**Driven linear stage, 300 mm stroke**

**Who needs it and why**
- Builders of assembly, test and handling machines need a ready-made driven axis that they bolt down, couple to their own motor and put to work.
- Two versions: one carriage, and two carriages under one customer-made table. Only one of the two needs to be driven.

**Volume**
- 10,000 a year of each version, over all strokes.
- Longer strokes will follow. Only pieces whose length sets the stroke may change.

**Performance**
- Working stroke 300 mm. Two-carriage version from the same length: at least 180 mm with the carriages closed up.
- Payload, lying flat, load over the carriages: 250 kg (one carriage), 400 kg (two), for 10,000 km, rated to ISO 14728.
- At rest: 17 kN straight down on one carriage.
- 500 mm/s; 550 N rated thrust, 2.7 kN peak thrust at the carriage top.
- Repeatability 0.010 mm, backlash 0.020 mm at most.
- Survives being driven into its end stops at rated thrust.

**Size and mass, without motor**
- At most 560 mm long, 65 mm wide, 55 mm high.
- At most 5 kg (one carriage) and 6 kg (two).

**Must fit**
- Machine frames with two rows of M5 threads, 30 mm apart, 100 mm pitch.
- Customer's 400 W servo: 1.27 N m, 3,000 rpm, coupling bore 8 mm.
- Customer's limit switches and covers, fitted without drilling.

**Environment and service**
- Indoors, humid air, airborne dust.
- Regreased in place, with the table on.

**Our shop and suppliers**
- We cut, form, heat-treat, grind and coat metals. Trade suppliers cast, forge, extrude, sinter, mould plastics and rubber, and supply standard bearings, fasteners and springs.

---

**What the numbers ask for**

The payload must run 10,000 km, so the guide has to carry 250 × 9.81 = 2.45 kN for that distance. Rated over the usual 100 km, that is 2.45 × 100^(1/3) = 11.4 kN. At rest it must carry 17 kN. Peak thrust acts at the top of the carriage, above the drive, so it also tips the carriage.

Little backlash at high thrust calls for a ball screw, and the motor settles its lead. A 20 mm lead gives about 2π × 0.9 × 1.235 / 0.020 = 350 N and misses 550 N. A 10 mm lead has thrust to spare but needs the servo's full 3,000 rpm for 500 mm/s. A 12 mm lead runs at 2,500 rpm. Rated thrust then needs 550 × 12 / (2π × 0.9) = 1,167 N mm, plus about 35 N mm of drag, against 1,270 available.

**Getting guide and screw into 65 × 55 mm**

The obvious layout is two bought size 15 guides on a base plate with the screw between them. Their carriages are 34 mm wide, so the pair takes 68 mm before the screw has any room. I make the base the guide instead: a U-section steel rail with one ball race in each wall, and a slider running between the walls. The screw lies in the middle, 24 mm above the base, and the slider's top is at 48 mm.

A bought nut inside the slider fails too. The balls return through holes whose centres lie √(15.5² + 7²) = 17.0 mm from the screw axis, which leaves a radius of 14.8 mm. A 28 mm nut would leave 0.8 mm of steel. I cut the nut thread straight into the slider, and accept that a worn nut means a new slider.

The nut's balls could come back through the end caps, as the guide's do. That would need different caps on driven and undriven sliders. A bent tube in a window on top keeps the circuit inside the slider, and one cap serves every slider end.

**Guide**

Each row has 14 loaded 4 mm balls in gothic-arch races. I estimate 11.7 kN for 100 km by ISO 14728, which is 2.5 kN for 10,000 km, and 1.6 times that for two sliders. At 17 kN a ball carries 17,000 / 28 / cos 45° = 860 N.

The rail is 100Cr6. It starts as a drawn channel close to its section, is milled, induction hardened along the races and ground. The walls are 4.5 mm thick, with 2.4 mm behind the relief groove at the bottom of each race, so that groove is half round. The floor is 8.2 mm high because a cap screw's head, seated at 3 mm, ends at 8 mm. Another 8 mm of floor would add 48 × 8 × 440 × 7.85e-6 = 1.3 kg and miss the mass target.

The slider is 16MnCr5: forged, milled, threaded, carburised, with its guide races ground. Over its seals it is 113 mm long. Adding 300 mm of stroke and 27 mm of overrun gives a 440 mm rail.

**Screw and its bearings**

The screw is 15 mm, with 3.175 mm balls. At its 12.25 mm root, taken as hinged over 450 mm, it whirls at about 7,300 rpm. A span of about 770 mm would bring that down to 2,500 rpm, so the undriven slider carries an acetal bush round the screw for the longer strokes. On a straight screw it at most brushes. Buckling on the same assumptions needs π²EI/L² = 11 kN.

The screw starts as hardened shaft steel. Its ends are turned down, its track is hard turned and lapped, and the journals are ground. No quench follows to alter the lead.

At the drive end, two 7000 angular contact bearings stand back to back. A threaded retainer clamps the outer rings, and a spacer and lock nut clamp the inner ones. At the far end a 698 bearing floats in its plate: a screw 20 K warmer than the rail grows about 0.1 mm.

Drive block and end plate are forged C45, each on two dowels that put its bearing on the nut's axis. Two M5 screws hold each, low down, because the rail is only 21.5 mm high. At 9 N m they clamp with 9 kN each, and the block tips open at 18 × 5.1 / 22.6 = 4.1 kN.

**Dust, grease and stops**

Each slider end has a moulded acetal cap that turns the balls round, an HDPE plate that spreads the grease, and a rubber seal on a steel plate. The screw's groove passes the two ends of the driven slider on nearly the same side, but the seals there face opposite ways, so those seals are two mouldings. The undriven slider may stand anywhere along the screw, so its lips wipe only the lands.

A grease fitting stands sideways from each cap, below the table. Ducts lead from it to both ball loops and the screw. A collar on each seal is the buffer: at 550 N its 132 mm² wall bears 4.2 MPa, and the narrower ring that first meets the stop about 8 MPa.

The rail, sliders and end pieces are black chromed against humid air; the screw is only oiled. Threaded holes wait for the switch rail, flag and covers. The stage itself has no cables or hoses.

**Assembly and service**

1. Close the slider's drive end and wind the screw in.
2. Feed in the nut balls, then fit the filled tube and its clamp.
3. Fill the return holes, close the far end and lay the race balls against a short loading rail.
4. Push the sliders into the real rail.
5. Fit the drive block with its bearings, then the spacer and lock nut, holding the screw by flats on its neck.
6. Fit the far bearing, its circlip and the end plate.

No wire retains the balls, so service needs the loading rail as well.

**Check against the brief**

- Stroke: met. There are 327 mm between stops for 300, and 214 mm for 180 with two sliders closed up. Spreading them costs stroke millimetre for millimetre.
- Payload for 10,000 km: not shown. The estimated rating covers 250 and 400 kg by only 3%, before preload and the tilt from thrust. Guide, screw and bearing life must be worked out for a real duty, then tested; a shortfall in the guide needs a longer slider with more balls. The life also depends on regreasing.
- 17 kN at rest: to be tested. Lifting is the weaker direction. The same load upward would bend the thin wall at 8,500 × 3.8 / (59 × 0.96) = 570 MPa before any notch effect, so I do not offer it.
- Speed: to be tested. It needs 2,500 rpm, within the servo's range and far below whirling, but the ball returns have to prove themselves.
- Rated thrust: about 580 N by calculation, but 550 N at 85% efficiency; that and the drag are to be tested.
- Peak thrust: to be tested. The drive bearings set the 2.7 kN limit.
- Backlash and repeatability: to be tested, and the weakest point. With nominal balls the tracks allow 2 × 0.010 / sin 45° = 0.028 mm, so 0.020 mm depends on graded oversize balls, at least 0.003 mm over, which the parts list must still name. A lapped track will also fall short of a ground one in lead accuracy.
- End stops: to be tested. I expect about 2 mm of squeeze at rated thrust, pushing from rest. At 500 mm/s, 250 kg brings 31 J, but 5 mm of collar at the block's 4.1 kN takes at most 20 J, so full speed needs longer buffers.
- Size: met, at 502.5 × 59 × 48 mm of 560 × 65 × 55.
- Mass: met by estimate, at about 3.9 and 4.6 kg of 5 and 6.
- Frame and coupling: met. The bolt rows match and the shaft end is 8 mm. For switches and covers the threads are there, but the buyer's hole patterns have still to be asked for.
- Dust and humidity: to be tested. If oil doesn't keep rust off the screw, it needs a coating too.
- Regreasing in place: met, from both sides, with a nozzle up to 10 mm thick.
- Longer strokes: met for the pieces, as only rail and screw change. Beyond a span of about 690 mm, 2,500 rpm exceeds 80% of whirling speed, and the speed must come down.
- 10,000 a year of each: not shown. Grinding and lapping times have to be worked out.

The screw can be driven backwards, so anyone mounting the stage upright needs a motor with a brake.

design.py (build123d, millimetres) builds the pieces and their assembly, and ends with product, the parts list, where each made piece names the folder of its shop programs. Its other words: bodies: what moves as one, the first standing still; joins: how the copies of a body hold; joints: a tree, each at 0 in the pose drawn; flexible: thin and springy; stops: copies that meet at the end of a range; couples: gears, screws, belts and cables; order: each copy with the way it comes from, and how far; show: about six seconds of the product at work; stands: false if it is held, hung or bolted down; mounted: what a wall, door or bench holds; carries: the load of its use; yearly: how many are made in a year; spec: the ratings, loads, sizes and flows of such a product; tools: tool points with their payload. Part 1 of 2:

FILE: design.py
"""Two ball screw stages on U-section steel rails: the single-slider version in front, the double-slider version behind."""
import math

from build123d import *


# A stage lies along y, with y = 0 at the rail's drive end. Heights are measured from the rail's feet.
AXIS_Z = 24
EDGE = 0.4  # chamfer on handled edges
LEAD_IN = 0.5  # chamfer on bores and shaft ends
DRAFT = 1
PITCH = {2.5: 0.45, 3: 0.5, 4: 0.7, 5: 0.8, 6: 1}  # ISO metric coarse
FINE_PITCH, THREAD_START = 1, 0.7  # lock nut and retainer; chamfer to below the root
CLEARANCE = {2.5: 2.9, 3: 3.4, 5: 5.5}  # ISO 273 medium
TAP_RUN = 3  # pitches drilled beyond a blind thread
TAP_MOUTH = 0.3  # chamfer on tapped and drilled holes
DRILL_POINT = 118

# Ball races: gothic arches, four points of contact at 45 degrees.
# The guide's races are form ground. A ball bears about 860 N on them and a slider 17 kN; the thrust limit at the pads puts 340 N on the end balls.
CONFORMITY = 0.54  # flank radius over ball diameter
FLANK_END = 60  # degrees from the bottom of a race; here its flank runs off along the tangent, which relieves the edge
RELIEF_W, RELIEF_DEPTH = 1.5, 2.6  # groove at the bottom of a guide race, from the ball's centre: the wheel runs out in it, and the cap's scoop dips into the rail's
RACE_ENTRY, CROWN = (0.3, 1), (0.03, 5)  # how much the ends of a race widen, and from how far in; only the sliders are crowned
RACE_PLAY = 0.005  # the balls are drawn at their nominal size; graded oversize balls take this up and give a light preload
GUIDE_BALL, GUIDE_BALLS, TURN_BALLS = 4, 34, 3  # size, number in a loop and in each of its turns
RACE_X, RACE_Z, RACE_R = 23.5, 17, GUIDE_BALL / 2 + RACE_PLAY
TURN_R, RETURN_D = 4, 4.4  # turn in the cap and return hole
TURN_X, RETURN_X = RACE_X - TURN_R, RACE_X - 2 * TURN_R
SCREW_D = 15
LEAD = 12  # right hand, one start; an ISO 3408-2 lead
NUT_BALL, NUT_BALLS, NUT_TURNS, BALL_CIRCLE = 3.175, 38, 1.5, 15.5  # 1/8 inch balls
LEAD_ANGLE = math.atan(LEAD / (math.pi * BALL_CIRCLE))

# Rail
RAIL_W, RAIL_H = 58, 21.5
RAIL_L = 440
WALL_IN, WALL_OUT, WALL_BEVEL = 24, 28.5, 0.7
DATUM_H = 8  # the reference band low on each side
FOOT_IN, FOOT_OUT, FOOT_H = 8, 22, 1  # a ground foot under each row of bolts
FLOOR_Z, COVE_R = 8.2, 8  # the floor rises into each wall in a cove, over the end screws
BOLT_X, BOLT_PITCH, BOLT_ROWS, BOLT_BORE, BOLT_SEAT = 15, 100, 4, 9.5, 3  # for ISO 4762 M5
SENSOR_HOLES, SENSOR_Z = (30, 101, 256, 410), 5
END_SCREW_X, END_SCREW_Z, END_SCREW_L, END_THREAD = 23, 6.5, 12, 9
PIN_D, PIN_L, PIN_SEAT, PIN_X, PIN_Z = 3, 10, 6, 15, 4.5  # ISO 8734 m6 dowels: they put each bearing seat on the nut's axis
PIN_TIGHT, PIN_SLIP, PIN_ROOM = 2.98, 3.02, 4.5  # reamed in the rail and in the end pieces, and the depth in those
REAM_STOCK, REAM_RUN = 0.1, 0.6  # a reamed hole is drilled this much smaller and deeper
OPTION_THREAD = 5  # depth of the holes for covers, sensor rail and flag

# Slider
BODY_L, BODY_W, TABLE_W, TABLE_Z = 59, 46, 59, 48
VALLEY_W, VALLEY_Z = 39, 41
WING_Z, WING_ROOT_Z, WING_R = 38, 34, 3.2
BELLY_X, BELLY_Z, BILGE_Z = 10, 8.8, 13.3
PAD_HOLES, PAD_THREAD = (49, 36), 7.5
FLANK_HOLES, FLANK_Z = (-26.5, -12, 12, 26.5), 29
NUT_BORE, NUT_START = 16, -2  # the thread begins near the middle of the body
PILOT_D, PILOT_L = 20, 2  # seat of the caps' spigots and of the bush
WINDOW_W, WINDOW_L, WINDOW_R, WINDOW_Y, WINDOW_Z = 20.5, 25, 2.6, 15, 36
STACK_X, STACK_Z, STACK_THREAD = 16, 24.5, 6
PEG_X, PEG_Z, PEG_HOLE, PEG_DEPTH = 20, 22, 3, 3  # two reamed holes in each end clock the cap
VALLEY_BEVEL_L = 34  # the chamfer across each end of the valley
BUSH_BORE, BUSH_D, BUSH_L = 15.3, 19.7, 55  # at its waist; it floats between the caps, clear of the screw until that begins to whirl
BUSH_DRAFT = 0.8  # from the waist toward both ends

# Return tube and its clamp
TUBE_D, TUBE_WALL, TUBE_BEND = 4.5, 0.4, 6.75  # bends that flatten by 8% still leave 3.34 for the ball
LEG_X, LEG_Y = BALL_CIRCLE / 2, NUT_TURNS * LEAD / 2 + 0.6  # the balls climb on along the helix before they meet the upright legs
TUBE_SPAN, TUBE_ANGLE = 2 * math.hypot(LEG_X, LEG_Y), -math.degrees(math.atan2(LEG_Y, LEG_X))
TUBE_RISE = WINDOW_Z + TUBE_D / 2 - AXIS_Z
LEG_END, TONGUE_END = 5.2, 3.5  # above the screw's axis
TONGUE_ROOT, TONGUE_TAPER, TONGUE_AIM = 2.8, 30, 16  # a curved, tapered tongue, turned toward the middle of the screw's groove
LEG_SEAT_D, LEG_SEAT, PASSAGE_D = 4.6, 5.1, TUBE_D - 2 * TUBE_WALL
BEND_SLOT_W, BEND_SLOT_L, BEND_SLOT_Z = 4.8, 4.2, 32.2
CLAMP_T, CLAMP_L, CLAMP_BEND, CLAMP_EAR = 0.4, 9, 0.4, 2.9
CLAMP_NIP = 0.25  # the free saddle is this much lower than the tube
CLAMP_HOLE, CLAMP_THREAD = (3.7, -7.1), 2.5  # along and across the tube

# End stack of a slider: cap, lubricating plate, seal
CAP_T, LUBE_T, PLATE_T, FACING_T, COLLAR_L, COLLAR_D = 12, 7.3, 1, 1.5, 5, 23
COLLAR_STEP_D, COLLAR_STEP_L = 25, 1.5
CAP_W, LUBE_W, SEAL_W = 45.4, 44, 43.6
TOWER_W, TOWER_Z, SHOULDER_Z, STACK_R = 23, 38.5, 30.3, 1.2
STACK_BELLY_Z, STACK_BILGE_Z = 8.9, 13.1
CAP_BORE, CAP_WALL, SPIGOT_D, SPIGOT_L = 16.4, 2, 19.8, 1.8
SCOOP_R, SCOOP_START, LUBE_LUG_R, LIP_LUG_R = 1.7, 3.4, 2.04, 2.15  # in the rail's races the scoop runs clear, and the lug and the lip press
NOSE_W, NOSE_REACH, NOSE_START, NOSE_END = 0.9, 2.4, 1.7, 6  # the scoop's nose begins outside the balls' path and picks them up on the turn's own curve
PEG_D, PEG_L = 2.9, 2.5
GUIDE_R, GUIDE_L, GUIDE_PLAY = 2.25, 6, 0.1
NIPPLE_Z = 35.4
NIPPLE_SHANK, NIPPLE_SHANK_L, NIPPLE_GRIP, NIPPLE_BARB = 3, 4, 0.05, 3.15
WELL_X, WELL_W, WELL_L, WELL_DEPTH = 4, 2.6, 3.8, 10  # behind the nipple
DUCT_W, DUCT_DEPTH, OUTLET_W = 1.8, 0.9, 1.2  # from the well to both ball loops and to the screw
LUBE_BORE, LUBE_FINGERS, FINGER_SLOT, FINGER_ROOT, LUBE_FLOOR = SCREW_D, 12, 1.6, 10, 2  # the plate floats on its sleeves, and its fingers ride on the screw
FINGER_TIP_D, FINGER_TIP_L, FINGER_BACK_D, GARTER_ROOM_D = 17, 2.2, 18, 20.8  # the groove round the fingers, stepped for the spring
GARTER_COIL, GARTER_BORE = 1.4, 16.7  # the spring presses the fingers on with about 3 N in all
LEAF_SLOT_X, LEAF_SLOT_W, LEAF_ROOT_Z = 19.9, 1.2, 21  # a slot behind each lug lets it spring
SLEEVE_D, SLEEVE_BORE, SLEEVE_L, SLEEVE_HOLE, SLEEVE_BEVEL = 6, 3.2, 7.5, 6.5, 0.1
PLATE_BORE, COLLAR_BORE, HEAD_ROOM = 17, 19, 6.4
LIP_BORE, LIP_ROOT_D, LIP_T, LIP_L = 14.8, 16, 0.8, 4.2  # a long conical lip that bends: it presses with about 0.5 N in all
WIPER_REACH, WIPER_R = 6.1, 24  # the arc of the lip that fills the screw's groove
STACK_T = CAP_T + SLEEVE_L + PLATE_T
SLIDER_L = BODY_L + 2 * (STACK_T + FACING_T + COLLAR_L)

# Drive block and end plate
END_TOP, BLOCK_T, END_PLATE_T = 45, 29, 10.5
REGISTER_D, REGISTER_L = 40, 1.5  # centres the motor bracket
BRACKET_Z, BRACKET_D, BRACKET_THREAD = 39.5, 6, 9
RECESS_L, RECESS_X, RECESS_Z, RECESS_R, SCREW_WALL = 17.5, 17.5, 22.5, 3.5, 4.5
NOTCH_Z = 13
COVER_X, COVER_Y = 8.5, 5.5
BLOCK_SIDE_HOLES, BLOCK_SIDE_Z = (-24, -12), 30
PLATE_SIDE_HOLES, STOPPER_X, STOPPER_Z = (17, 33), 18, 23
THRUST_BEARING, THRUST_RING = (10, 26, 8), 15.1  # 7000: bore, outside, width; inner ring
FAR_BEARING, FAR_RING = (8, 19, 6), 11.5  # 698
SHOULDER_D, SHOULDER_T = 19, 5
PAIR_Y = -SHOULDER_T - 2 * THRUST_BEARING[2]
FACE_Y = -BLOCK_T - REGISTER_L
RETAINER_D, RETAINER_BORE, RETAINER_L, RETAINER_THREAD = 30, 14.6, 9, 5  # M30 x 1
RETAINER_NOSE, RETAINER_RELIEF, RETAINER_TAP = 25.5, (21, 1), 7.5
GRUB_Y, GRUB_L = PAIR_Y - 2, 8  # an M3 set screw from below locks the retainer by its nose
SPANNER_CIRCLE, SPANNER_D, SPANNER_DEPTH = 23.5, 2.5, 3

# Screw shaft and what is clamped on it
TIP_D, TIP_Y = 8, -52  # 8 h7 for the coupling
LOCK_THREAD_Y, LOCK_RELIEF_Y, LOCK_RELIEF = -39, -29, (8.4, 2)  # M10 x 1
SHAFT_COLLAR_Y, NECK_D, THREAD_Y = -2, 11.5, 9  # the collar ends inside the drive block, so a seal's lip stays in the neck when its buffer is squeezed
FLATS, FLATS_L, FLATS_Y = 10, 7, 4.5  # on the neck, for the spanner that holds the screw against the lock nut
FAR_Y = RAIL_L + 1  # the far bearing's inner face
THREAD_END, SHAFT_END = FAR_Y - 1, FAR_Y + 9
TRACK_START = THREAD_Y - LEAD / 4  # the track begins in the neck, on the +x side, 37 leads from the far end
CLIP_T, CLIP_GROOVE, CLIP_SLOT = 0.8, 7.6, 0.9  # DIN 471 8 x 0.8
CENTRE_D = 2.5  # 60 degree centre holes
SPACER_D, SPACER_BORE, SPACER_L = 14, 10.05, PAIR_Y - FACE_Y
LOCK_D, LOCK_FLATS, LOCK_L, LOCK_SEAT, LOCK_ANGLE = 19, 15, 7, (14.5, 0.5), -3
SET_SCREW_L = 4

FRONT_SLIDER_Y, REAR_SLIDER_Y, SECOND_SLIDER_Y = 142, 318, 170
STAGES = [Vector(0, 0, 0), Vector(-118.5, -79, 0)]
SLIDERS = [STAGES[0] + (0, FRONT_SLIDER_Y, 0), STAGES[1] + (0, REAR_SLIDER_Y, 0), STAGES[1] + (0, SECOND_SLIDER_Y, 0)]

UP = (Align.CENTER, Align.CENTER, Align.MIN)
SIDES = (1, -1)


def across(y):
    """The plane across the stage at y: x to the right, heights upward, its normal toward the drive end."""
    return Plane.XZ.offset(-y)


def both_sides(half):
    return [*half, *[(-x, z) for x, z in reversed(half)]]


def corners(sketch, points):
    return [v for v in sketch.vertices() if any(math.dist((abs(v.X), v.Y), p) < 0.01 for p in points)]


def turned(profile):
    """A solid of revolution about Z through the points (radius, z)."""
    with BuildPart() as solid:
        with BuildSketch(Plane.XZ):
            Polygon(*profile, align=None)
        revolve(axis=Axis.Z)
    return solid.part


def ring(bore, outside, length, bevel):
    r, big = bore / 2, outside / 2
    return turned([(r + bevel, 0), (big - bevel, 0), (big, bevel), (big, length - bevel), (big - bevel, length), (r + bevel, length), (r, length - bevel), (r, bevel)])


def point_length(d):
    return d / 2 / math.tan(math.radians(DRILL_POINT / 2))


def tapped(d, depth):
    """A chamfered blind thread down from z = 0, with the drilled end below it."""
    core, end = d - PITCH[d], depth + TAP_RUN * PITCH[d]
    return turned([(0, 0), (d / 2 + TAP_MOUTH, 0), (d / 2, -TAP_MOUTH), (d / 2, -depth), (core / 2, -depth), (core / 2, -end), (0, -end - point_length(core))])


def through(d, depth, mouth=TAP_MOUTH):
    return turned([(0, 0), (d / 2 + mouth, 0), (d / 2, -mouth), (d / 2, -depth), (0, -depth)])


def reamed(d, depth):
    """A chamfered blind seat down from z = 0, which ends in the drill's point."""
    end = depth + REAM_RUN
    return turned([(0, 0), (d / 2 + TAP_MOUTH, 0), (d / 2, -TAP_MOUTH), (d / 2, -end), (0, -end - point_length(d))])


def holes(hole, outward, points):
    """Copies of a hole at points of a face that looks along outward."""
    return [Plane(origin=p, z_dir=outward).location * hole for p in points]


def arch(ball):
    """A gothic race about the ball's centre: the radius of a flank, the offset of its centre, and the depth of the apex."""
    flank = CONFORMITY * ball
    offset = (flank - ball / 2 - RACE_PLAY) / math.sqrt(2)
    return flank, offset, math.sqrt(flank**2 - offset**2) - offset


def race_section(ball, stretch=1.0):
    """The four flanks that two opposed races close round a ball."""
    flank, offset, apex = arch(ball)
    contact, edge = [Vector(flank, 0).rotate(Axis.Z, angle) - (offset, offset) for angle in (45, FLANK_END)]
    mouth = edge.Y + edge.X / math.tan(math.radians(FLANK_END))
    with BuildSketch() as section:
        with BuildLine():
            for u, v in ((1, stretch), (-1, stretch), (-1, -stretch), (1, -stretch)):
                ThreePointArc((u * apex, 0), (u * contact.X, v * contact.Y), (u * edge.X, v * edge.Y))
                Line((u * edge.X, v * edge.Y), (0, v * mouth))
        make_face()
    return section.sketch


def guide_section():
    race = race_section(GUIDE_BALL)
    with BuildSketch() as section:
        add(race)
        Rectangle(2 * RELIEF_DEPTH, RELIEF_W)
    return section.sketch


def race_entry(wider, length):
    """A cone that opens the end of a guide race, down from z = 0."""
    return turned([(0, 0), (RACE_R + wider, 0), (RACE_R - wider / 2, -1.5 * length), (0, -1.5 * length)])


def thread_turn():
    """One turn of the ball track about Z, rising from +X at z = 0."""
    section = Plane.XZ * Pos(BALL_CIRCLE / 2, 0) * race_section(NUT_BALL, 1 / math.cos(LEAD_ANGLE))
    with BuildPart() as turn:
        with BuildLine() as path:
            Helix(LEAD, LEAD, BALL_CIRCLE / 2)
        sweep(section, path.line, is_frenet=True)
    return turn.part


def rail_section():
    """The relief grooves are half round, since the hardened wall is thinnest behind them."""
    race = race_section(GUIDE_BALL)
    side = RAIL_W / 2
    with BuildSketch() as section:
        Polygon(*both_sides([
            (FOOT_IN, FOOT_H), (FOOT_IN, 0), (FOOT_OUT, 0), (FOOT_OUT, FOOT_H), (side - EDGE, FOOT_H), (side, FOOT_H + EDGE),
            (side, DATUM_H), (WALL_OUT, DATUM_H), (WALL_OUT, RAIL_H - EDGE), (WALL_OUT - EDGE, RAIL_H),
            (WALL_IN + WALL_BEVEL, RAIL_H), (WALL_IN, RAIL_H - WALL_BEVEL), (WALL_IN, FLOOR_Z)]), align=None)
        fillet(corners(section, [(WALL_IN, FLOOR_Z)]), COVE_R)
        fillet(corners(section, [(WALL_OUT, DATUM_H), (FOOT_IN, FOOT_H), (FOOT_OUT, FOOT_H)]), EDGE)
        with Locations(*[(s * RACE_X, RACE_Z) for s in SIDES]):
            add(race, mode=Mode.SUBTRACT)
            SlotOverall(2 * RELIEF_DEPTH, RELIEF_W, mode=Mode.SUBTRACT)
    return section.sketch


def make_rail():
    section = rail_section()
    with BuildPart() as rail:
        with BuildSketch(across(RAIL_L)):
            add(section)
        extrude(amount=RAIL_L)
        with Locations((0, RAIL_L / 2, RAIL_H)), GridLocations(2 * BOLT_X, BOLT_PITCH, 2, BOLT_ROWS):
            CounterBoreHole(CLEARANCE[5] / 2, BOLT_BORE / 2, RAIL_H - BOLT_SEAT)
        for s in SIDES:
            add(holes(tapped(3, OPTION_THREAD), (s, 0, 0), [(s * RAIL_W / 2, y, SENSOR_Z) for y in SENSOR_HOLES]), mode=Mode.SUBTRACT)
        for y, out in ((0, -1), (RAIL_L, 1)):
            add(holes(tapped(5, END_THREAD), (0, out, 0), [(s * END_SCREW_X, y, END_SCREW_Z) for s in SIDES]), mode=Mode.SUBTRACT)
            add(holes(reamed(PIN_TIGHT, PIN_SEAT), (0, out, 0), [(s * PIN_X, y, PIN_Z) for s in SIDES]), mode=Mode.SUBTRACT)
            add(holes(race_entry(*RACE_ENTRY), (0, out, 0), [(s * RACE_X, y, RACE_Z) for s in SIDES]), mode=Mode.SUBTRACT)
    return rail.part


def shaft_profile():
    """The screw shaft's outline (radius, z) from the drive tip to the far end."""
    tip, journal, land, neck, far = TIP_D / 2, THRUST_BEARING[0] / 2, SCREW_D / 2, NECK_D / 2, FAR_BEARING[0] / 2
    relief, relief_end, clip, c = LOCK_RELIEF[0] / 2, LOCK_RELIEF_Y + LOCK_RELIEF[1], FAR_Y + FAR_BEARING[2], LEAD_IN
    return [
        (tip - c, TIP_Y), (tip, TIP_Y + c), (tip, LOCK_THREAD_Y), (journal - THREAD_START, LOCK_THREAD_Y), (journal, LOCK_THREAD_Y + THREAD_START),
        (journal, LOCK_RELIEF_Y), (relief, LOCK_RELIEF_Y), (relief, relief_end), (journal, relief_end),
        (journal, -SHOULDER_T), (land - c, -SHOULDER_T), (land, c - SHOULDER_T),
        (land, SHAFT_COLLAR_Y), (neck, SHAFT_COLLAR_Y), (neck, THREAD_Y), (land - c, THREAD_Y), (land, THREAD_Y + c),
        (land, THREAD_END - c), (land - c, THREAD_END), (FAR_RING / 2 - 0.25, THREAD_END), (FAR_RING / 2 - 0.25, FAR_Y), (far, FAR_Y),
        (far, clip), (CLIP_GROOVE / 2, clip), (CLIP_GROOVE / 2, clip + CLIP_SLOT), (far, clip + CLIP_SLOT), (far, SHAFT_END - c), (far - c, SHAFT_END)]


def make_screw_shaft():
    centre = CENTRE_D / 2 / math.tan(math.radians(30))
    blank = turned([(0, TIP_Y + centre), (CENTRE_D / 2, TIP_Y), *shaft_profile(), (CENTRE_D / 2, SHAFT_END), (0, SHAFT_END - centre)])
    turn = thread_turn()
    with BuildPart() as shaft:
        add(blank)
        with Locations(*[(0, 0, TRACK_START + k * LEAD) for k in range(math.ceil((THREAD_END - TRACK_START) / LEAD))]):
            add(turn, mode=Mode.SUBTRACT, clean=False)
        with Locations((0, 0, FLATS_Y)), PolarLocations(FLATS / 2, 2):
            Box(SCREW_D / 2, SCREW_D, FLATS_L, align=(Align.MIN, Align.CENTER, Align.CENTER), mode=Mode.SUBTRACT)
    return shaft.part


def slider_section():
    race = guide_section()
    flank, wing, valley = BODY_W / 2, TABLE_W / 2, VALLEY_W / 2
    with BuildSketch() as section:
        Polygon(*both_sides([
            (BELLY_X, BELLY_Z), (flank, BILGE_Z), (flank, WING_ROOT_Z), (wing, WING_Z), (wing, TABLE_Z - EDGE), (wing - EDGE, TABLE_Z),
            (valley + EDGE, TABLE_Z), (valley, TABLE_Z - EDGE), (valley, VALLEY_Z)]), align=None)
        fillet(corners(section, [(flank, WING_ROOT_Z)]), WING_R)
        fillet(corners(section, [(valley, VALLEY_Z)]), LEAD_IN)
        with Locations(*[(s * RACE_X, RACE_Z) for s in SIDES]):
            add(race, mode=Mode.SUBTRACT)
    return section.sketch


def slider_blank():
    """What both sliders share: section, crowned races, return holes, peg holes and tapped holes. The origin lies under its middle."""
    section = slider_section()
    with BuildPart() as body:
        with BuildSketch(across(0)):
            add(section)
        extrude(amount=BODY_L / 2, both=True)
        chamfer(body.edges().filter_by(Axis.X).group_by(Axis.Z)[-1], EDGE)
        with BuildSketch(Plane.XY.offset(VALLEY_Z)), GridLocations(0, BODY_L + 2 * LEAD_IN, 1, 2):
            SlotCenterToCenter(VALLEY_BEVEL_L, 2 * (LEAD_IN + EDGE))
        extrude(amount=-LEAD_IN, taper=45, mode=Mode.SUBTRACT)
        add(holes(tapped(5, PAD_THREAD), (0, 0, 1), [(s * PAD_HOLES[0] / 2, t * PAD_HOLES[1] / 2, TABLE_Z) for s in SIDES for t in SIDES]), mode=Mode.SUBTRACT)
        for s in SIDES:
            add(holes(tapped(3, OPTION_THREAD), (s, 0, 0), [(s * BODY_W / 2, y, FLANK_Z) for y in FLANK_HOLES]), mode=Mode.SUBTRACT)
            add(holes(tapped(3, STACK_THREAD), (0, s, 0), [(t * STACK_X, s * BODY_L / 2, STACK_Z) for t in SIDES]), mode=Mode.SUBTRACT)
            add(holes(through(RETURN_D, BODY_L / 2), (0, s, 0), [(t * RETURN_X, s * BODY_L / 2, RACE_Z) for t in SIDES]), mode=Mode.SUBTRACT)
            add(holes(reamed(PEG_HOLE, PEG_DEPTH), (0, s, 0), [(t * PEG_X, s * BODY_L / 2, PEG_Z) for t in SIDES]), mode=Mode.SUBTRACT)
            for entry in (RACE_ENTRY, CROWN):
                add(holes(race_entry(*entry), (0, s, 0), [(t * RACE_X, s * BODY_L / 2, RACE_Z) for t in SIDES]), mode=Mode.SUBTRACT)
    return body.part


def in_window(along, beside):
    """The slider's (x, y) of a point given along and across the return tube."""
    p = Vector(along, beside).rotate(Axis.Z, TUBE_ANGLE)
    return p.X, p.Y + WINDOW_Y


LEGS = [in_window(s * TUBE_SPAN / 2, 0) for s in SIDES]
CLAMP_SCREWS = [in_window(s * CLAMP_HOLE[0], s * CLAMP_HOLE[1]) for s in SIDES]
BEND_SLOTS = [in_window(s * (TUBE_SPAN - BEND_SLOT_L) / 2, 0) for s in SIDES]
CIRCUIT_Y = WINDOW_Y - NUT_TURNS * LEAD / 2  # the balls enter the thread here, on the +x side


def make_main_slider():
    blank, turn = slider_blank(), thread_turn()
    first = NUT_START - LEAD / 4
    with BuildPart() as body:
        add(blank)
        add(holes(through(PILOT_D, BODY_L / 2 + NUT_START, LEAD_IN), (0, -1, 0), [(0, -BODY_L / 2, AXIS_Z)]), mode=Mode.SUBTRACT)
        add(holes(through(PILOT_D, PILOT_L, LEAD_IN), (0, 1, 0), [(0, BODY_L / 2, AXIS_Z)]), mode=Mode.SUBTRACT)
        with Locations((0, 0, AXIS_Z)):
            Cylinder(NUT_BORE / 2, BODY_L, rotation=(90, 0, 0), mode=Mode.SUBTRACT)
        with Locations(*[Pos(0, first + k * LEAD, AXIS_Z) * Rot(-90, 0, 360 * (first - CIRCUIT_Y) / LEAD) for k in range(math.ceil((BODY_L / 2 - first) / LEAD))]):
            add(turn, mode=Mode.SUBTRACT)
        with BuildSketch(Plane.XY.offset(WINDOW_Z)), Locations((0, WINDOW_Y)):
            RectangleRounded(WINDOW_W, WINDOW_L, WINDOW_R)
        extrude(amount=VALLEY_Z - WINDOW_Z, mode=Mode.SUBTRACT)
        chamfer(body.faces().filter_by(Plane.XY).filter_by_position(Axis.Z, VALLEY_Z - 0.01, VALLEY_Z + 0.01)[0].inner_wires()[0].edges(), EDGE)
        with BuildSketch(Plane.XY.offset(BEND_SLOT_Z)), Locations(*BEND_SLOTS):
            SlotCenterToCenter(BEND_SLOT_L, BEND_SLOT_W, rotation=TUBE_ANGLE)
        extrude(amount=WINDOW_Z - BEND_SLOT_Z, mode=Mode.SUBTRACT)
        passage = turned([(0, 0), (PASSAGE_D / 2, 0), (PASSAGE_D / 2, LEG_SEAT), (LEG_SEAT_D / 2, LEG_SEAT), (LEG_SEAT_D / 2, TUBE_RISE), (0, TUBE_RISE)])
        with Locations(*[(x, y, AXIS_Z) for x, y in LEGS]):
            add(passage, mode=Mode.SUBTRACT)
        with Locations(*[(x, y, WINDOW_Z) for x, y in CLAMP_SCREWS]):
            Hole(CLAMP_THREAD / 2, WINDOW_Z - AXIS_Z)
    return body.part


def make_second_slider():
    blank = slider_blank()
    with BuildPart() as body:
        add(blank)
        for s in SIDES:
            add(holes(through(PILOT_D, BODY_L / 2, LEAD_IN), (0, s, 0), [(0, s * BODY_L / 2, AXIS_Z)]), mode=Mode.SUBTRACT)
    return body.part


def make_steady_bush():
    """About its waist at z = 0; the bore opens toward both ends, which leads the screw in."""
    half = BUSH_L / 2
    lean = half * math.tan(math.radians(BUSH_DRAFT))
    r, big = BUSH_BORE / 2, BUSH_D / 2
    end = [(big - lean, half - EDGE), (big - lean - EDGE, half), (r + lean + EDGE, half), (r + lean, half - EDGE)]
    return turned([(big, 0), *end, (r, 0), *[(x, -z) for x, z in reversed(end)]])


def tongue_waste():
    """What is cut off the end of a leg on the Z axis; the tongue stays on the -x side."""
    length = LEG_END - TONGUE_END
    tip = TONGUE_ROOT / 2 - length * math.tan(math.radians(TONGUE_TAPER))
    with BuildPart() as waste:
        with Locations((0, 0, TONGUE_END)):
            Cylinder(TUBE_D, length, align=UP)
        with BuildSketch(Plane.YZ):
            Polygon(*both_sides([(tip, TONGUE_END), (TONGUE_ROOT / 2, LEG_END)]), align=None)
        extrude(amount=-TUBE_D, mode=Mode.SUBTRACT)
    return waste.part


def make_return_tube():
    """A U in the XZ plane; z = 0 is the height of the screw's axis. Each leg ends in a tongue that lifts the balls out of the groove."""
    half, waste = TUBE_SPAN / 2, Rot(0, 0, TONGUE_AIM - TUBE_ANGLE) * tongue_waste()
    with BuildPart() as tube:
        with BuildLine(Plane.XZ) as path:
            FilletPolyline((half, TONGUE_END), (half, TUBE_RISE), (-half, TUBE_RISE), (-half, TONGUE_END), radius=TUBE_BEND)
        with BuildSketch(Plane.XY.offset(TONGUE_END)), Locations((half, 0)):
            Circle(TUBE_D / 2)
            Circle(TUBE_D / 2 - TUBE_WALL, mode=Mode.SUBTRACT)
        sweep(path=path.line)
        with PolarLocations(half, 2):
            add(waste, mode=Mode.SUBTRACT)
    return tube.part


CLAMP_FOOT = TUBE_D / 2 + CLAMP_T + CLAMP_BEND  # where the flat of each foot begins


def clamp_plan(unrolled=0):
    """The clamp from above: a saddle with a skewed, round-ended foot on each side. Unrolling the saddle moves the feet apart."""
    ear, root = Vector(CLAMP_HOLE) - (0, unrolled / 2), -CLAMP_FOOT - unrolled / 2
    roots = [Vector(-CLAMP_L / 2, root), Vector(CLAMP_L / 2, root)]
    touch = [ear + (p - ear).normalized().rotate(Axis.Z, s * math.degrees(math.acos(CLAMP_EAR / (p - ear).length))) * CLAMP_EAR for p, s in zip(roots, SIDES)]
    with BuildSketch() as plan:
        with BuildLine():
            for s in SIDES:
                Line(roots[0] * s, touch[0] * s)
                ThreePointArc(touch[0] * s, (ear - (0, CLAMP_EAR)) * s, touch[1] * s)
                Polyline(touch[1] * s, roots[1] * s, roots[0] * -s)
        make_face()
    return plan.sketch


def make_tube_clamp():
    """A saddle over the tube, which lies along X on z = 0."""
    plan, r = clamp_plan(), TUBE_D / 2
    with BuildPart() as clamp:
        with BuildSketch(Plane.YZ) as section:
            Rectangle(WINDOW_L, CLAMP_T, align=UP[1:])
            for radius, mode in ((r + CLAMP_T, Mode.ADD), (r, Mode.SUBTRACT)):
                Rectangle(2 * radius, r - CLAMP_NIP, align=UP[1:], mode=mode)
                with Locations((0, r - CLAMP_NIP)):
                    Circle(radius, mode=mode)
            Rectangle(WINDOW_L, 2 * TUBE_D, align=UP[1:], mode=Mode.INTERSECT)
            fillet(corners(section, [(r + CLAMP_T, CLAMP_T)]), CLAMP_BEND)
            fillet(corners(section, [(r, 0)]), CLAMP_BEND + CLAMP_T)
        extrude(amount=CLAMP_L, both=True)
        extrude(plan, amount=2 * TUBE_D, both=True, mode=Mode.INTERSECT)
        with Locations(*[(s * CLAMP_HOLE[0], s * CLAMP_HOLE[1]) for s in SIDES]):
            Hole(CLEARANCE[CLAMP_THREAD] / 2)
    return clamp.part


# The pieces of the end stack are drawn with x across the stage, y as the height, and z away from the slider.
def stack_corners(width):
    return both_sides([(BELLY_X, STACK_BELLY_Z), (width / 2, STACK_BILGE_Z), (width / 2, SHOULDER_Z), (TOWER_W / 2, SHOULDER_Z), (TOWER_W / 2, TOWER_Z)])


def stack_outline(width):
    """The stepped outline that cap, lubricating plate and seal share."""
    with BuildSketch() as outline:
        Polygon(*stack_corners(width), align=None)
        fillet(outline.vertices(), STACK_R)
    return outline.sketch


# Core pockets that keep the walls of cap and lubricating plate even
BELLY_POCKET = [(1, 10.5), (9.6, 10.5), (15.4, 12.5), (15.4, 13.5), (13.2, 14), (11.8, 15.8), (11.8, 19.4), (9.6, 19.4), (7.2, 16.2), (4.2, 14.4), (1, 13.7)]
TURN_POCKET = [(13.2, 16.4), (14.4, 15), (20.6, 15), (20.6, 20.1), (13.2, 20.1)]
TOWER_POCKET = [(1, 34.4), (4.2, 33.6), (7.2, 31.8), (9.5, 29.8), (9.5, 36.6), (1, 36.6)]
WAIST_POCKET = [(10.1, 21.3), (12.4, 21.3), (12.4, 26.3), (14.4, 28.5), (9.2, 28.5), (10.1, 25.5)]
FLANK_POCKET = [(18.4, 21.4), (21, 21.4), (21, 28.6), (17.6, 28.6), (19.4, 26.2), (19.4, 23.2)]
UNDER_NIPPLE = [(6, 32.8), (9.7, 29.6), (9.7, 32.8)]
BESIDE_NIPPLE, BESIDE_DEPTH = [(6.6, 34), (9.7, 34), (9.7, 36.8), (6.6, 36.8)], 3
LUBE_POCKETS = [[(6, 10.5), (9.6, 10.5), (17.8, 13.3), (17.8, 19.6), (11.3, 19.6), (9.4, 16.2), (6, 13.4)], [(5.2, 36.8), (9.7, 31.8), (9.7, 36.8)]]
POCKET_R = 0.5


def pocket(points, side, face, depth):
    with BuildPart() as core:
        with BuildSketch(Plane.XY.offset(face)) as outline:
            Polygon(*[(side * x, y) for x, y in points][::side], align=None)
            fillet(outline.vertices(), POCKET_R)
        extrude(amount=-depth, taper=DRAFT)
    return core.part


def core_pin(d, start, end):
    """A drafted hole along Z, of diameter d at start."""
    return turned([(0, start), (d / 2, start), (d / 2 + abs(end - start) * math.tan(math.radians(0.6 * DRAFT)), end), (0, end)])


def ball_turn():
    """The half-round channel in a cap, with the seat of the return guide, about the Y axis."""
    r = RETURN_D / 2
    with BuildPart() as channel:
        with BuildSketch():
            Polygon((0, -r - 0.1), (TURN_R, -r), (TURN_R, r), (0, r + 0.1), align=None)
            with Locations((TURN_R, 0)):
                Circle(r)
            Rectangle(GUIDE_R + GUIDE_PLAY, GUIDE_L + 2 * GUIDE_PLAY, align=(Align.MIN, Align.CENTER))
        revolve(axis=Axis.Y)
        split(bisect_by=Plane.XY)
    return channel.part


def nipple_hole(reach=TOWER_W):
    with BuildPart() as hole:
        with BuildSketch(Plane.YZ.offset(WELL_X)), Locations((NIPPLE_Z, CAP_T / 2)):
            Circle((NIPPLE_SHANK - NIPPLE_GRIP) / 2)
        extrude(amount=reach)
    return hole.part


def grease_ways():
    """From a well behind the nipple, a ring in the joint face leads to both return holes, and through a notch in the spigot to the screw."""
    start = Vector(RETURN_X, RACE_Z - AXIS_Z)
    with BuildPart() as ways:
        with BuildSketch(), Locations((WELL_X, NIPPLE_Z)):
            SlotOverall(WELL_L, WELL_W, rotation=90)
        extrude(amount=WELL_DEPTH, taper=DRAFT)
        with BuildSketch(), Locations((0, AXIS_Z)):
            Circle(SPIGOT_D / 2 + DUCT_W)
            for s in SIDES:
                Rectangle(start.length, DUCT_W, rotation=math.degrees(math.atan2(start.Y, s * start.X)), align=(Align.MIN, Align.CENTER))
            Circle(SPIGOT_D / 2, mode=Mode.SUBTRACT)
        extrude(amount=DUCT_DEPTH)
        with Locations((0, AXIS_Z, -SPIGOT_L)):
            Box(OUTLET_W, (SPIGOT_D + DUCT_W) / 2, SPIGOT_L + DUCT_DEPTH, align=(Align.CENTER, Align.MAX, Align.MIN))
    return ways.part


def stub(d, length):
    """A chamfered spigot down from z = 0."""
    return turned([(0, -length), (d / 2 - LEAD_IN, -length), (d / 2, LEAD_IN - length), (d / 2, 0), (0, 0)])


def cap_outside():
    """The cap without the hollows that open toward the slider."""
    outline, spigot, peg = stack_outline(CAP_W), stub(SPIGOT_D, SPIGOT_L), stub(PEG_D, PEG_L)
    with BuildPart() as cap:
        extrude(outline, amount=CAP_T, taper=DRAFT)
        with BuildSketch(), Locations((0, RACE_Z)):
            SlotCenterToCenter(2 * RACE_X, 2 * SCOOP_R)
        extrude(amount=CAP_T, taper=DRAFT)
        with BuildSketch(), Locations((0, RACE_Z)):
            SlotOverall(2 * (RACE_X + NOSE_REACH), NOSE_W)
        extrude(amount=NOSE_END)
        for s in SIDES:
            for points in (BELLY_POCKET, WAIST_POCKET, FLANK_POCKET):
                add(pocket(points, s, CAP_T, CAP_T - CAP_WALL), mode=Mode.SUBTRACT)
            add(pocket(TURN_POCKET, s, CAP_T, CAP_T - CAP_WALL - TURN_R - RETURN_D / 2), mode=Mode.SUBTRACT)
        add(pocket(TOWER_POCKET, -1, CAP_T, CAP_T - CAP_WALL), mode=Mode.SUBTRACT)
        add(pocket(UNDER_NIPPLE, 1, CAP_T, CAP_T - CAP_WALL), mode=Mode.SUBTRACT)
        add(pocket(BESIDE_NIPPLE, 1, CAP_T, BESIDE_DEPTH), mode=Mode.SUBTRACT)
        with Locations((0, AXIS_Z)):
            add(spigot)
        with Locations(*[(s * PEG_X, PEG_Z) for s in SIDES]):
            add(peg)
    return cap.part


def cap_hollows():
    """Bore, screw holes, ball turns and grease ways; the scoops and their noses are cut back to a land."""
    channel, ways = ball_turn(), grease_ways()
    bore, screw_hole = core_pin(CAP_BORE, CAP_T, -SPIGOT_L), core_pin(CLEARANCE[3], CAP_T, 0)
    with BuildPart() as hollows:
        with Locations(*[(s * (RACE_X + SCOOP_R), RACE_Z) for s in SIDES]):
            Box(2 * SCOOP_R, GUIDE_BALL, SCOOP_START, align=UP)
        with Locations((0, RACE_Z, NOSE_START)):
            Box(2 * (RACE_X + NOSE_REACH), NOSE_W, NOSE_END, align=UP, mode=Mode.SUBTRACT)
        add(ways)
        with Locations((0, AXIS_Z)):
            add(bore)
        for s in SIDES:
            with Locations((s * STACK_X, STACK_Z)):
                add(screw_hole)
            with Locations((s * TURN_X, RACE_Z)):
                add(channel)
    return hollows.part


def make_end_cap():
    outside, hollows, hole = cap_outside(), cap_hollows(), nipple_hole()
    with BuildPart() as cap:
        add(outside)
        add(hollows, mode=Mode.SUBTRACT)
        add(hole, mode=Mode.SUBTRACT)
    return cap.part


def make_return_guide():
    with BuildPart() as guide:
        with BuildSketch():
            Rectangle(GUIDE_R, GUIDE_L, align=(Align.MIN, Align.CENTER))
            with Locations((TURN_R, 0)):
                Circle(RETURN_D / 2, mode=Mode.SUBTRACT)
        revolve(axis=Axis.Y)
        split(bisect_by=Plane.XY)
    return guide.part


def lube_bore():
    """Narrowest at the fingers' tips."""
    return core_pin(LUBE_BORE, LUBE_T, 0)


def garter_groove():
    lean, step = math.tan(math.radians(DRAFT)), LUBE_T - FINGER_TIP_L
    tip, back, room = FINGER_TIP_D / 2, FINGER_BACK_D / 2, GARTER_ROOM_D / 2
    return turned([
        (tip, LUBE_T), (tip + lean * FINGER_TIP_L, step), (back, step), (back + lean * (step - LUBE_FLOOR), LUBE_FLOOR),
        (room - lean * (LUBE_T - LUBE_FLOOR), LUBE_FLOOR), (room, LUBE_T)])


def make_lubricating_plate():
    outline = stack_outline(LUBE_W)
    bore, groove, sleeve_hole = lube_bore(), garter_groove(), core_pin(SLEEVE_HOLE, 0, LUBE_T)
    with BuildPart() as plate:
        extrude(outline, amount=LUBE_T, taper=DRAFT)
        with BuildSketch(), Locations((0, RACE_Z)):
            SlotCenterToCenter(2 * RACE_X, 2 * LUBE_LUG_R)
        extrude(amount=LUBE_T, taper=DRAFT)
        with Locations((0, AXIS_Z)):
            add([bore, groove], mode=Mode.SUBTRACT)
        with BuildSketch(Plane.XY.offset(LUBE_T)):
            with Locations((0, AXIS_Z)), PolarLocations(LUBE_BORE / 2, LUBE_FINGERS):
                SlotOverall(2 * FINGER_ROOT - LUBE_BORE, FINGER_SLOT)
            with Locations(*[(s * LEAF_SLOT_X, STACK_BILGE_Z) for s in SIDES]):
                SlotOverall(2 * (LEAF_ROOT_Z - STACK_BILGE_Z), LEAF_SLOT_W, rotation=90)
        extrude(amount=-LUBE_T, taper=DRAFT, mode=Mode.SUBTRACT)
        for s in SIDES:
            with Locations((s * STACK_X, STACK_Z)):
                add(sleeve_hole, mode=Mode.SUBTRACT)
            for points in LUBE_POCKETS:
                add(pocket(points, s, LUBE_T, LUBE_T - LUBE_FLOOR), mode=Mode.SUBTRACT)
    return plate.part


def make_spacer_sleeve():
    return ring(SLEEVE_BORE, SLEEVE_D, SLEEVE_L, SLEEVE_BEVEL)


def make_seal_plate():
    outline = stack_outline(SEAL_W)
    with BuildPart() as plate:
        extrude(outline, amount=PLATE_T)
        with Locations((0, AXIS_Z)):
            Hole(PLATE_BORE / 2)
        with Locations(*[(s * STACK_X, STACK_Z) for s in SIDES]):
            Hole(CLEARANCE[3] / 2)
    return plate.part


def seal_blank():
    """The rubber facing with its lip still closed. Thin tongues wipe the races, and the collar is the buffer at the end of the stroke."""
    outline, top = stack_outline(SEAL_W), FACING_T + COLLAR_L
    root, tip, under = LIP_ROOT_D / 2, LIP_BORE / 2, LIP_L - LIP_T
    lean = (root - tip) / under
    back = root + LIP_T * math.hypot(1, lean)
    inside = turned([(0, 0), (root, 0), (tip, under), (0, under)])
    outside = turned([(0, LIP_L), (back - lean * LIP_L, LIP_L), (back - lean * LIP_T, LIP_T), (COLLAR_BORE / 2, LIP_T), (COLLAR_BORE / 2, top), (0, top)])
    with BuildPart() as seal:
        extrude(outline, amount=FACING_T)
        with BuildSketch(), Locations((0, RACE_Z)):
            SlotCenterToCenter(2 * RACE_X, 2 * LIP_LUG_R)
            SlotOverall(2 * (RACE_X + RELIEF_DEPTH), RELIEF_W)
        extrude(amount=LIP_T)
        with Locations((0, AXIS_Z)):
            for d, length in ((COLLAR_STEP_D, COLLAR_STEP_L), (COLLAR_D, COLLAR_L)):
                Cylinder(d / 2, FACING_T + length, align=UP)
                fillet(seal.edges().sort_by(Axis.Z)[-1], LEAD_IN)
            add([inside, outside], mode=Mode.SUBTRACT)
        with Locations(*[(s * STACK_X, STACK_Z) for s in SIDES]):
            Hole(HEAD_ROOM / 2)
    return seal.part


def wiper_seal(leg):
    """A seal whose lip follows the screw's section. The nearer end of the ball circuit lies leg mm inside this end of the body."""
    blank = seal_blank()
    groove = 360 * (leg + STACK_T + LIP_L - LIP_T / 2) / LEAD
    with BuildPart() as seal:
        add(blank)
        with BuildSketch(), Locations((0, AXIS_Z)):
            Circle(LIP_BORE / 2)
            with PolarLocations(WIPER_R - WIPER_REACH, 1, groove + 180):
                Circle(WIPER_R, mode=Mode.INTERSECT)
        extrude(amount=LIP_L, mode=Mode.SUBTRACT)
    return seal.part


def make_nut_seal():
    """For the main slider's drive side."""
    return wiper_seal(BODY_L / 2 + CIRCUIT_Y)


def make_far_nut_seal():
    """For its far side, where the groove passes the lip half a turn further round."""
    return wiper_seal(BODY_L / 2 - CIRCUIT_Y - NUT_TURNS * LEAD)


def make_plain_seal():
    """The second slider has no nut and is pushed to any place on the screw, so its lip wipes the lands only."""
    blank = seal_blank()
    with BuildPart() as seal:
        add(blank)
        with Locations((0, AXIS_Z)):
            Hole(LIP_BORE / 2)
    return seal.part


def end_piece(thickness, way):
    """What drive block and end plate share. The joint face is y = 0; way is +1 or -1, away from the rail."""
    with BuildPart() as piece:
        with Locations((0, way * thickness / 2, FOOT_H)):
            Box(RAIL_W, thickness, END_TOP - FOOT_H, align=UP)
        chamfer(piece.edges(), EDGE)
        with BuildSketch(across(0)), Locations(*[(s * END_SCREW_X, END_SCREW_Z) for s in SIDES]):
            Circle(CLEARANCE[5] / 2)
        extrude(amount=SCREW_WALL, both=True, mode=Mode.SUBTRACT)
        add(holes(reamed(PIN_SLIP, PIN_ROOM), (0, -way, 0), [(s * PIN_X, 0, PIN_Z) for s in SIDES]), mode=Mode.SUBTRACT)
        add(holes(tapped(4, OPTION_THREAD), (0, 0, 1), [(s * COVER_X, way * COVER_Y, END_TOP) for s in SIDES]), mode=Mode.SUBTRACT)
    return piece.part


def make_drive_block():
    blank = end_piece(BLOCK_T, -1)
    seat, thread, c = THRUST_BEARING[1] / 2, RETAINER_D / 2, LEAD_IN
    core = thread - FINE_PITCH / 2
    register = turned([(0, -BLOCK_T), (REGISTER_D / 2, -BLOCK_T), (REGISTER_D / 2, FACE_Y + EDGE), (REGISTER_D / 2 - EDGE, FACE_Y), (0, FACE_Y)])
    bore = turned([
        (0, FACE_Y), (thread + TAP_MOUTH, FACE_Y), (thread, FACE_Y + TAP_MOUTH), (thread, FACE_Y + RETAINER_TAP), (core, FACE_Y + RETAINER_TAP), (core, PAIR_Y),
        (seat + c, PAIR_Y), (seat, PAIR_Y + c), (seat, -SHOULDER_T), (SHOULDER_D / 2, -SHOULDER_T), (SHOULDER_D / 2, -c), (SHOULDER_D / 2 + c, 0), (0, 0)])
    with BuildPart() as block:
        add(blank)
        with Locations(Pos(0, 0, AXIS_Z) * Rot(-90, 0, 0)):
            add(register)
            add(bore, mode=Mode.SUBTRACT)
        for s in SIDES:
            with BuildSketch(Plane.YZ.offset(s * RECESS_X)), Locations((-SCREW_WALL - RECESS_L / 2, 0)):
                RectangleRounded(RECESS_L, 2 * RECESS_Z, RECESS_R)
            extrude(amount=s * RAIL_W / 2, mode=Mode.SUBTRACT)
            add(holes(tapped(3, OPTION_THREAD), (s, 0, 0), [(s * RAIL_W / 2, y, BLOCK_SIDE_Z) for y in BLOCK_SIDE_HOLES]), mode=Mode.SUBTRACT)
        add(holes(through(3, AXIS_Z - FOOT_H - seat), (0, 0, -1), [(0, GRUB_Y, FOOT_H)]), mode=Mode.SUBTRACT)
        # Four M6 holes for the motor bracket; a straight 4 mm key reaches the rail screws through the lower two.
        add(holes(tapped(BRACKET_D, BRACKET_THREAD), (0, -1, 0), [(s * END_SCREW_X, -BLOCK_T, BRACKET_Z) for s in SIDES]), mode=Mode.SUBTRACT)
        add(holes(through(BRACKET_D, BRACKET_THREAD), (0, -1, 0), [(s * END_SCREW_X, -BLOCK_T, END_SCREW_Z) for s in SIDES]), mode=Mode.SUBTRACT)
    return block.part


def make_end_plate():
    blank = end_piece(END_PLATE_T, 1)
    with BuildPart() as plate:
        add(blank)
        for y, out in ((0, -1), (END_PLATE_T, 1)):
            add(holes(through(FAR_BEARING[1], END_PLATE_T / 2, LEAD_IN), (0, out, 0), [(0, y, AXIS_Z)]), mode=Mode.SUBTRACT)
        add(holes(through(4, END_PLATE_T), (0, -1, 0), [(s * STOPPER_X, 0, STOPPER_Z) for s in SIDES]), mode=Mode.SUBTRACT)
        with BuildSketch(across(END_PLATE_T)), Locations(*[(s * (RECESS_X + NOTCH_Z), 0) for s in SIDES]):
            RectangleRounded(2 * NOTCH_Z, 2 * NOTCH_Z, RECESS_R)
        extrude(amount=END_PLATE_T - SCREW_WALL, mode=Mode.SUBTRACT)
        for s in SIDES:
            add(holes(tapped(3, OPTION_THREAD), (s, 0, 0), [(s * RAIL_W / 2, END_PLATE_T / 2, z) for z in PLATE_SIDE_HOLES]), mode=Mode.SUBTRACT)
    return plate.part


def make_bearing_retainer():
    """A threaded ring; its nose, at z = 0, bears on the outer ring, and its bore makes a gap seal with the spacer."""
    bore, nose, thread, c = RETAINER_BORE / 2, RETAINER_NOSE / 2, RETAINER_D / 2, THREAD_START
    relief, start = RETAINER_RELIEF[0] / 2, RETAINER_L - RETAINER_THREAD
    blank = turned([
        (bore, RETAINER_RELIEF[1]), (relief, RETAINER_RELIEF[1]), (relief, 0), (nose - EDGE, 0), (nose, EDGE), (nose, start), (thread - c, start), (thread, start + c),
        (thread, RETAINER_L - c), (thread - c, RETAINER_L), (bore + EDGE, RETAINER_L), (bore, RETAINER_L - EDGE)])
    pin_hole = turned([(0, 0), (SPANNER_D / 2, 0), (SPANNER_D / 2, -SPANNER_DEPTH), (0, -SPANNER_DEPTH - point_length(SPANNER_D))])
    with BuildPart() as retainer:
        add(blank)
        with Locations((0, 0, RETAINER_L)), PolarLocations(SPANNER_CIRCLE / 2, 4):
            add(pin_hole, mode=Mode.SUBTRACT)
    return retainer.part


def make_shaft_spacer():
    return ring(SPACER_BORE, SPACER_D, SPACER_L, EDGE)


def make_lock_nut():
    bore, big, seat = THRUST_BEARING[0] / 2, LOCK_D / 2, LOCK_SEAT[0] / 2
    blank = turned([
        (bore + TAP_MOUTH, 0), (seat, 0), (seat, LOCK_SEAT[1]), (big, LOCK_SEAT[1]), (big, LOCK_L - LEAD_IN), (big - LEAD_IN, LOCK_L),
        (bore + TAP_MOUTH, LOCK_L), (bore, LOCK_L - TAP_MOUTH), (bore, TAP_MOUTH)])
    with BuildPart() as nut:
        add(blank)
        Box(LOCK_FLATS, LOCK_FLATS, LOCK_L, rotation=(0, 0, 45), align=UP, mode=Mode.INTERSECT)
        with BuildSketch(Plane.YZ), Locations((0, LOCK_L / 2)):
            Circle(3 / 2)
        extrude(amount=big, mode=Mode.SUBTRACT)
    return nut.part


# Bought parts
def make_ball(d):
    with BuildPart() as ball:
        Sphere(d / 2)
    return ball.part


def make_inner_ring(size, parting):
    return ring(size[0], parting, size[2], 0.3)


def make_outer_ring(size, parting):
    """The outer ring with its sunk shields."""
    r, big, width = parting / 2 + 0.05, size[1] / 2, size[2]
    shield = big - 0.35 * (big - r)
    return turned([(r, 0.3), (shield, 0.3), (shield, 0), (big - 0.3, 0), (big, 0.3), (big, width - 0.3), (big - 0.3, width), (shield, width), (shield, width - 0.3), (r, width - 0.3)])


def shank(d, length):
    return [(0, -length), (0.38 * d, -length), (d / 2, 0.12 * d - length), (d / 2, 0)]

def make_cap_screw(d, length, head, height, key):
    blank = turned([*shank(d, length), (head / 2, 0), (head / 2, height - EDGE), (head / 2 - EDGE, height), (0, height)])
    with BuildPart() as screw:
        add(blank)
        with BuildSketch(Plane.XY.offset(height)):
            RegularPolygon(key / 2, 6, major_radius=False)
        extrude(amount=-0.55 * d, mode=Mode.SUBTRACT)
    return screw.part


def make_pan_screw(d, length, head, height):
    blank = turned([*shank(d, length), (head / 2, 0), (head / 2, height), (0, height)])
    with BuildPart() as screw:
        add(blank)
        fillet(screw.edges().filter_by(GeomType.CIRCLE).sort_by(Axis.Z)[-1], height / 2)
        for turn in (0, 90):
            with BuildSketch(Plane.XZ.rotated((0, 0, turn))):
                Polygon((-0.15 * d, 0.35 * height), (0.15 * d, 0.35 * height), (d / 2, height), (-d / 2, height), align=None)
            extrude(amount=0.11 * d, both=True, mode=Mode.SUBTRACT)
    return screw.part


def make_set_screw():
    """M3 with a brass tip, whose end lies on z = 0."""
    blank = turned([(0, 1.5), (0.7, 1.5), (0.7, 0.7), (1.2, 0.7), (1.5, 1), (1.5, SET_SCREW_L - 0.3), (1.2, SET_SCREW_L), (0, SET_SCREW_L)])
    with BuildPart() as screw:
        add(blank)
        with BuildSketch(Plane.XY.offset(SET_SCREW_L)):
            RegularPolygon(0.75, 6, major_radius=False)
        extrude(amount=-1.2, mode=Mode.SUBTRACT)
    return screw.part


def make_retainer_screw():
    blank = turned([*shank(3, GRUB_L), (0, 0)])
    with BuildPart() as screw:
        add(blank)
        with BuildSketch():
            RegularPolygon(0.75, 6, major_radius=False)
        extrude(amount=-2, mode=Mode.SUBTRACT)
    return screw.part


def make_brass_tip():
    return turned([(0, 0), (0.6, 0), (0.7, 0.1), (0.7, 1.5), (0, 1.5)])


def make_circlip():
    inner, lug, back, lug_w, gap, hole = CLIP_GROOVE / 2, 3.2, 1.5, 2.4, 1.8, 1.2
    eye = (gap + lug_w) / 2
    with BuildPart() as clip:
        with BuildSketch() as flat:
            with Locations((0, 0.2 * back)):
                Circle(inner + 0.8 * back)
            with Locations(*[(s * eye, -0.6 * inner) for s in SIDES]):
                Rectangle(lug_w, inner + lug, align=(Align.CENTER, Align.MAX))
            Circle(inner + lug, mode=Mode.INTERSECT)
            Circle(inner, mode=Mode.SUBTRACT)
            Rectangle(gap, inner + 2 * lug, align=(Align.CENTER, Align.MAX), mode=Mode.SUBTRACT)
            fillet(flat.vertices(), 0.15 * back)
            with Locations(*[(s * eye, -math.sqrt((inner + lug - hole) ** 2 - eye**2)) for s in SIDES]):
                Circle(hole / 2, mode=Mode.SUBTRACT)
        extrude(amount=CLIP_T)
    return clip.part


def make_dowel_pin():
    """Its lead, at z = 0, goes into the rail."""
    r, lead = PIN_D / 2, LEAD_IN * math.tan(math.radians(15))
    return turned([(0, 0), (r - lead, 0), (r, LEAD_IN), (r, PIN_L - TAP_MOUTH), (r - TAP_MOUTH, PIN_L), (0, PIN_L)])


def make_garter_spring():
    with BuildPart() as spring:
        Torus((GARTER_BORE + GARTER_COIL) / 2, GARTER_COIL / 2, align=UP)
    return spring.part


def make_grease_nipple():
    r = NIPPLE_SHANK / 2
    barbs = [p for z in (-2.4, -1.2) for p in ((NIPPLE_BARB / 2, z), (r, z))]
    return turned([(0.6, -NIPPLE_SHANK_L), (r - 0.3, -NIPPLE_SHANK_L), (r, 0.6 - NIPPLE_SHANK_L), *barbs, (r, 0), (2.4, 0), (2.4, 1.6), (1.8, 2), (1.8, 2.6), (2.1, 3.1), (2.1, 3.7), (1.3, 4.8), (0.6, 4.8)])


# Ball circuits, in a slider's coordinates
def guide_ball_place(k, side):
    """Ball k of a loop: round the drive-side turn, along the loaded race, round the far turn and back through the return hole."""
    half = BODY_L + math.pi * TURN_R
    lap, k = divmod(k, GUIDE_BALLS // 2)
    run = math.pi * TURN_R / 2 + (k - 1) * 2 * half / GUIDE_BALLS
    angle = min(run / TURN_R, math.pi)
    x, y = -TURN_R * math.cos(angle), -BODY_L / 2 - TURN_R * math.sin(angle) + run - angle * TURN_R
    way = SIDES[lap]
    return Vector(side * (TURN_X + way * x), way * y, RACE_Z)


LOADED_RUN = NUT_TURNS * math.pi * BALL_CIRCLE / math.cos(LEAD_ANGLE)
LEG_RUN, BEND_RUN = TUBE_RISE - TUBE_BEND, math.pi * TUBE_BEND / 2
RETURN_RUN = 2 * (LEG_RUN + BEND_RUN - TUBE_BEND) + TUBE_SPAN
NUT_BALL_PITCH = (LOADED_RUN + RETURN_RUN) / NUT_BALLS
LOADED_BALLS = int(LOADED_RUN / NUT_BALL_PITCH) + 1
NUT_BALL_RUNS = [LOADED_RUN / 2 + (k - (LOADED_BALLS - 1) / 2) * NUT_BALL_PITCH for k in range(NUT_BALLS)]


def return_place(run):
    """The point of the return path that lies run mm after the balls leave the thread."""
    side, run = (-1, run) if run < RETURN_RUN / 2 else (1, RETURN_RUN - run)
    angle = min(max(run - LEG_RUN, 0), BEND_RUN) / TUBE_BEND
    x, y = in_window(side * (TUBE_SPAN / 2 - TUBE_BEND * (1 - math.cos(angle)) - max(run - LEG_RUN - BEND_RUN, 0)), 0)
    slant = max(LEG_Y - NUT_TURNS * LEAD / 2 - run * math.tan(LEAD_ANGLE), 0)
    return Vector(x, y + side * slant, AXIS_Z + min(run, LEG_RUN) + TUBE_BEND * math.sin(angle))


def nut_ball_place(run):
    if run > LOADED_RUN:
        return return_place(run - LOADED_RUN)
    turns = NUT_TURNS * run / LOADED_RUN
    return Vector(LEG_X * math.cos(math.tau * turns), CIRCUIT_Y + LEAD * turns, AXIS_Z - LEG_X * math.sin(math.tau * turns))


def on_axis(stage, y, way=1, angle=0):
    """Puts a piece's Z on a screw's axis at y, pointing to the far end (way = 1) or the drive end (-1)."""
    return Pos(stage + (0, y, AXIS_Z)) * Rot(-90 * way, 0, angle)


if __name__ == "__main__":
    rail, screw_shaft, drive_block, end_plate = make_rail(), make_screw_shaft(), make_drive_block(), make_end_plate()
    main_slider, second_slider, steady_bush = make_main_slider(), make_second_slider(), make_steady_bush()
    return_tube, tube_clamp, end_cap, return_guide = make_return_tube(), make_tube_clamp(), make_end_cap(), make_return_guide()
    lubricating_plate, spacer_sleeve, seal_plate = make_lubricating_plate(), make_spacer_sleeve(), make_seal_plate()
    nut_seal, far_nut_seal, plain_seal = make_nut_seal(), make_far_nut_seal(), make_plain_seal()
    bearing_retainer, shaft_spacer, lock_nut = make_bearing_retainer(), make_shaft_spacer(), make_lock_nut()
    thrust_inner, thrust_outer = make_inner_ring(THRUST_BEARING, THRUST_RING), make_outer_ring(THRUST_BEARING, THRUST_RING)
    far_inner, far_outer = make_inner_ring(FAR_BEARING, FAR_RING), make_outer_ring(FAR_BEARING, FAR_RING)
    end_screw, stack_screw, clamp_screw = make_cap_screw(5, END_SCREW_L, 8.5, 5, 4), make_pan_screw(3, 25, 5.6, 2.4), make_pan_screw(2.5, 4, 5, 2.1)
    set_screw, brass_tip, circlip, dowel_pin, grease_nipple = make_set_screw(), make_brass_tip(), make_circlip(), make_dowel_pin(), make_grease_nipple()
    retainer_screw, garter_spring, guide_ball, nut_ball = make_retainer_screw(), make_garter_spring(), make_ball(GUIDE_BALL), make_ball(NUT_BALL)

    mains = SLIDERS[:2]
    ends = [Pos(p) * Rot(0, 0, turn) * across(-BODY_L / 2).location for p in SLIDERS for turn in (0, 180)]
    screws = [on_axis(stage, 0, 1, -360 * ((p - stage).Y + CIRCUIT_Y - TRACK_START) / LEAD) for stage, p in zip(STAGES, mains)]
    pairs = [on_axis(stage, PAIR_Y + k * THRUST_BEARING[2]) for stage in STAGES for k in (1, 0)]
    nuts = [on_axis(stage, FACE_Y, -1, LOCK_ANGLE) for stage in STAGES]
    set_screws = [nut * Pos(THRUST_BEARING[0] / 2, 0, LOCK_L / 2) * Rot(0, 90, 0) for nut in nuts]
    nipple = Pos(TOWER_W / 2 - (CAP_T / 2 - 2.4) * math.tan(math.radians(DRAFT)), NIPPLE_Z, CAP_T / 2) * Rot(0, 90, 0)

    assembly = Compound(children=[
        Pos(STAGES[0]) * rail,  # Rail-1
        Pos(STAGES[1] + (0, RAIL_L, 0)) * Rot(0, 0, 180) * rail,  # Rail-2
        *[Pos(stage) * drive_block for stage in STAGES],  # Drive block
        *[Pos(stage + (0, RAIL_L, 0)) * end_plate for stage in STAGES],  # End plate
        *[Pos(stage + (s * PIN_X, y - way * PIN_SEAT, PIN_Z)) * Rot(-90 * way, 0, 0) * dowel_pin for stage in STAGES for y, way in ((0, -1), (RAIL_L, 1)) for s in SIDES],  # Dowel pin
        *[Pos(stage + (s * END_SCREW_X, y + way * SCREW_WALL, END_SCREW_Z)) * Rot(-90 * way, 0, 0) * end_screw for stage in STAGES for y, way in ((0, -1), (RAIL_L, 1)) for s in SIDES],  # End screw
        *[place * screw_shaft for place in screws],  # Screw shaft
        *[place * thrust_inner for place in pairs],  # Drive bearing inner ring
        *[place * thrust_outer for place in pairs],  # Drive bearing outer ring
        *[on_axis(stage, PAIR_Y, -1, 10) * bearing_retainer for stage in STAGES],  # Bearing retainer
        *[Pos(stage + (0, GRUB_Y, AXIS_Z - RETAINER_NOSE / 2 - GRUB_L)) * Rot(180, 0, 0) * retainer_screw for stage in STAGES],  # Retainer screw
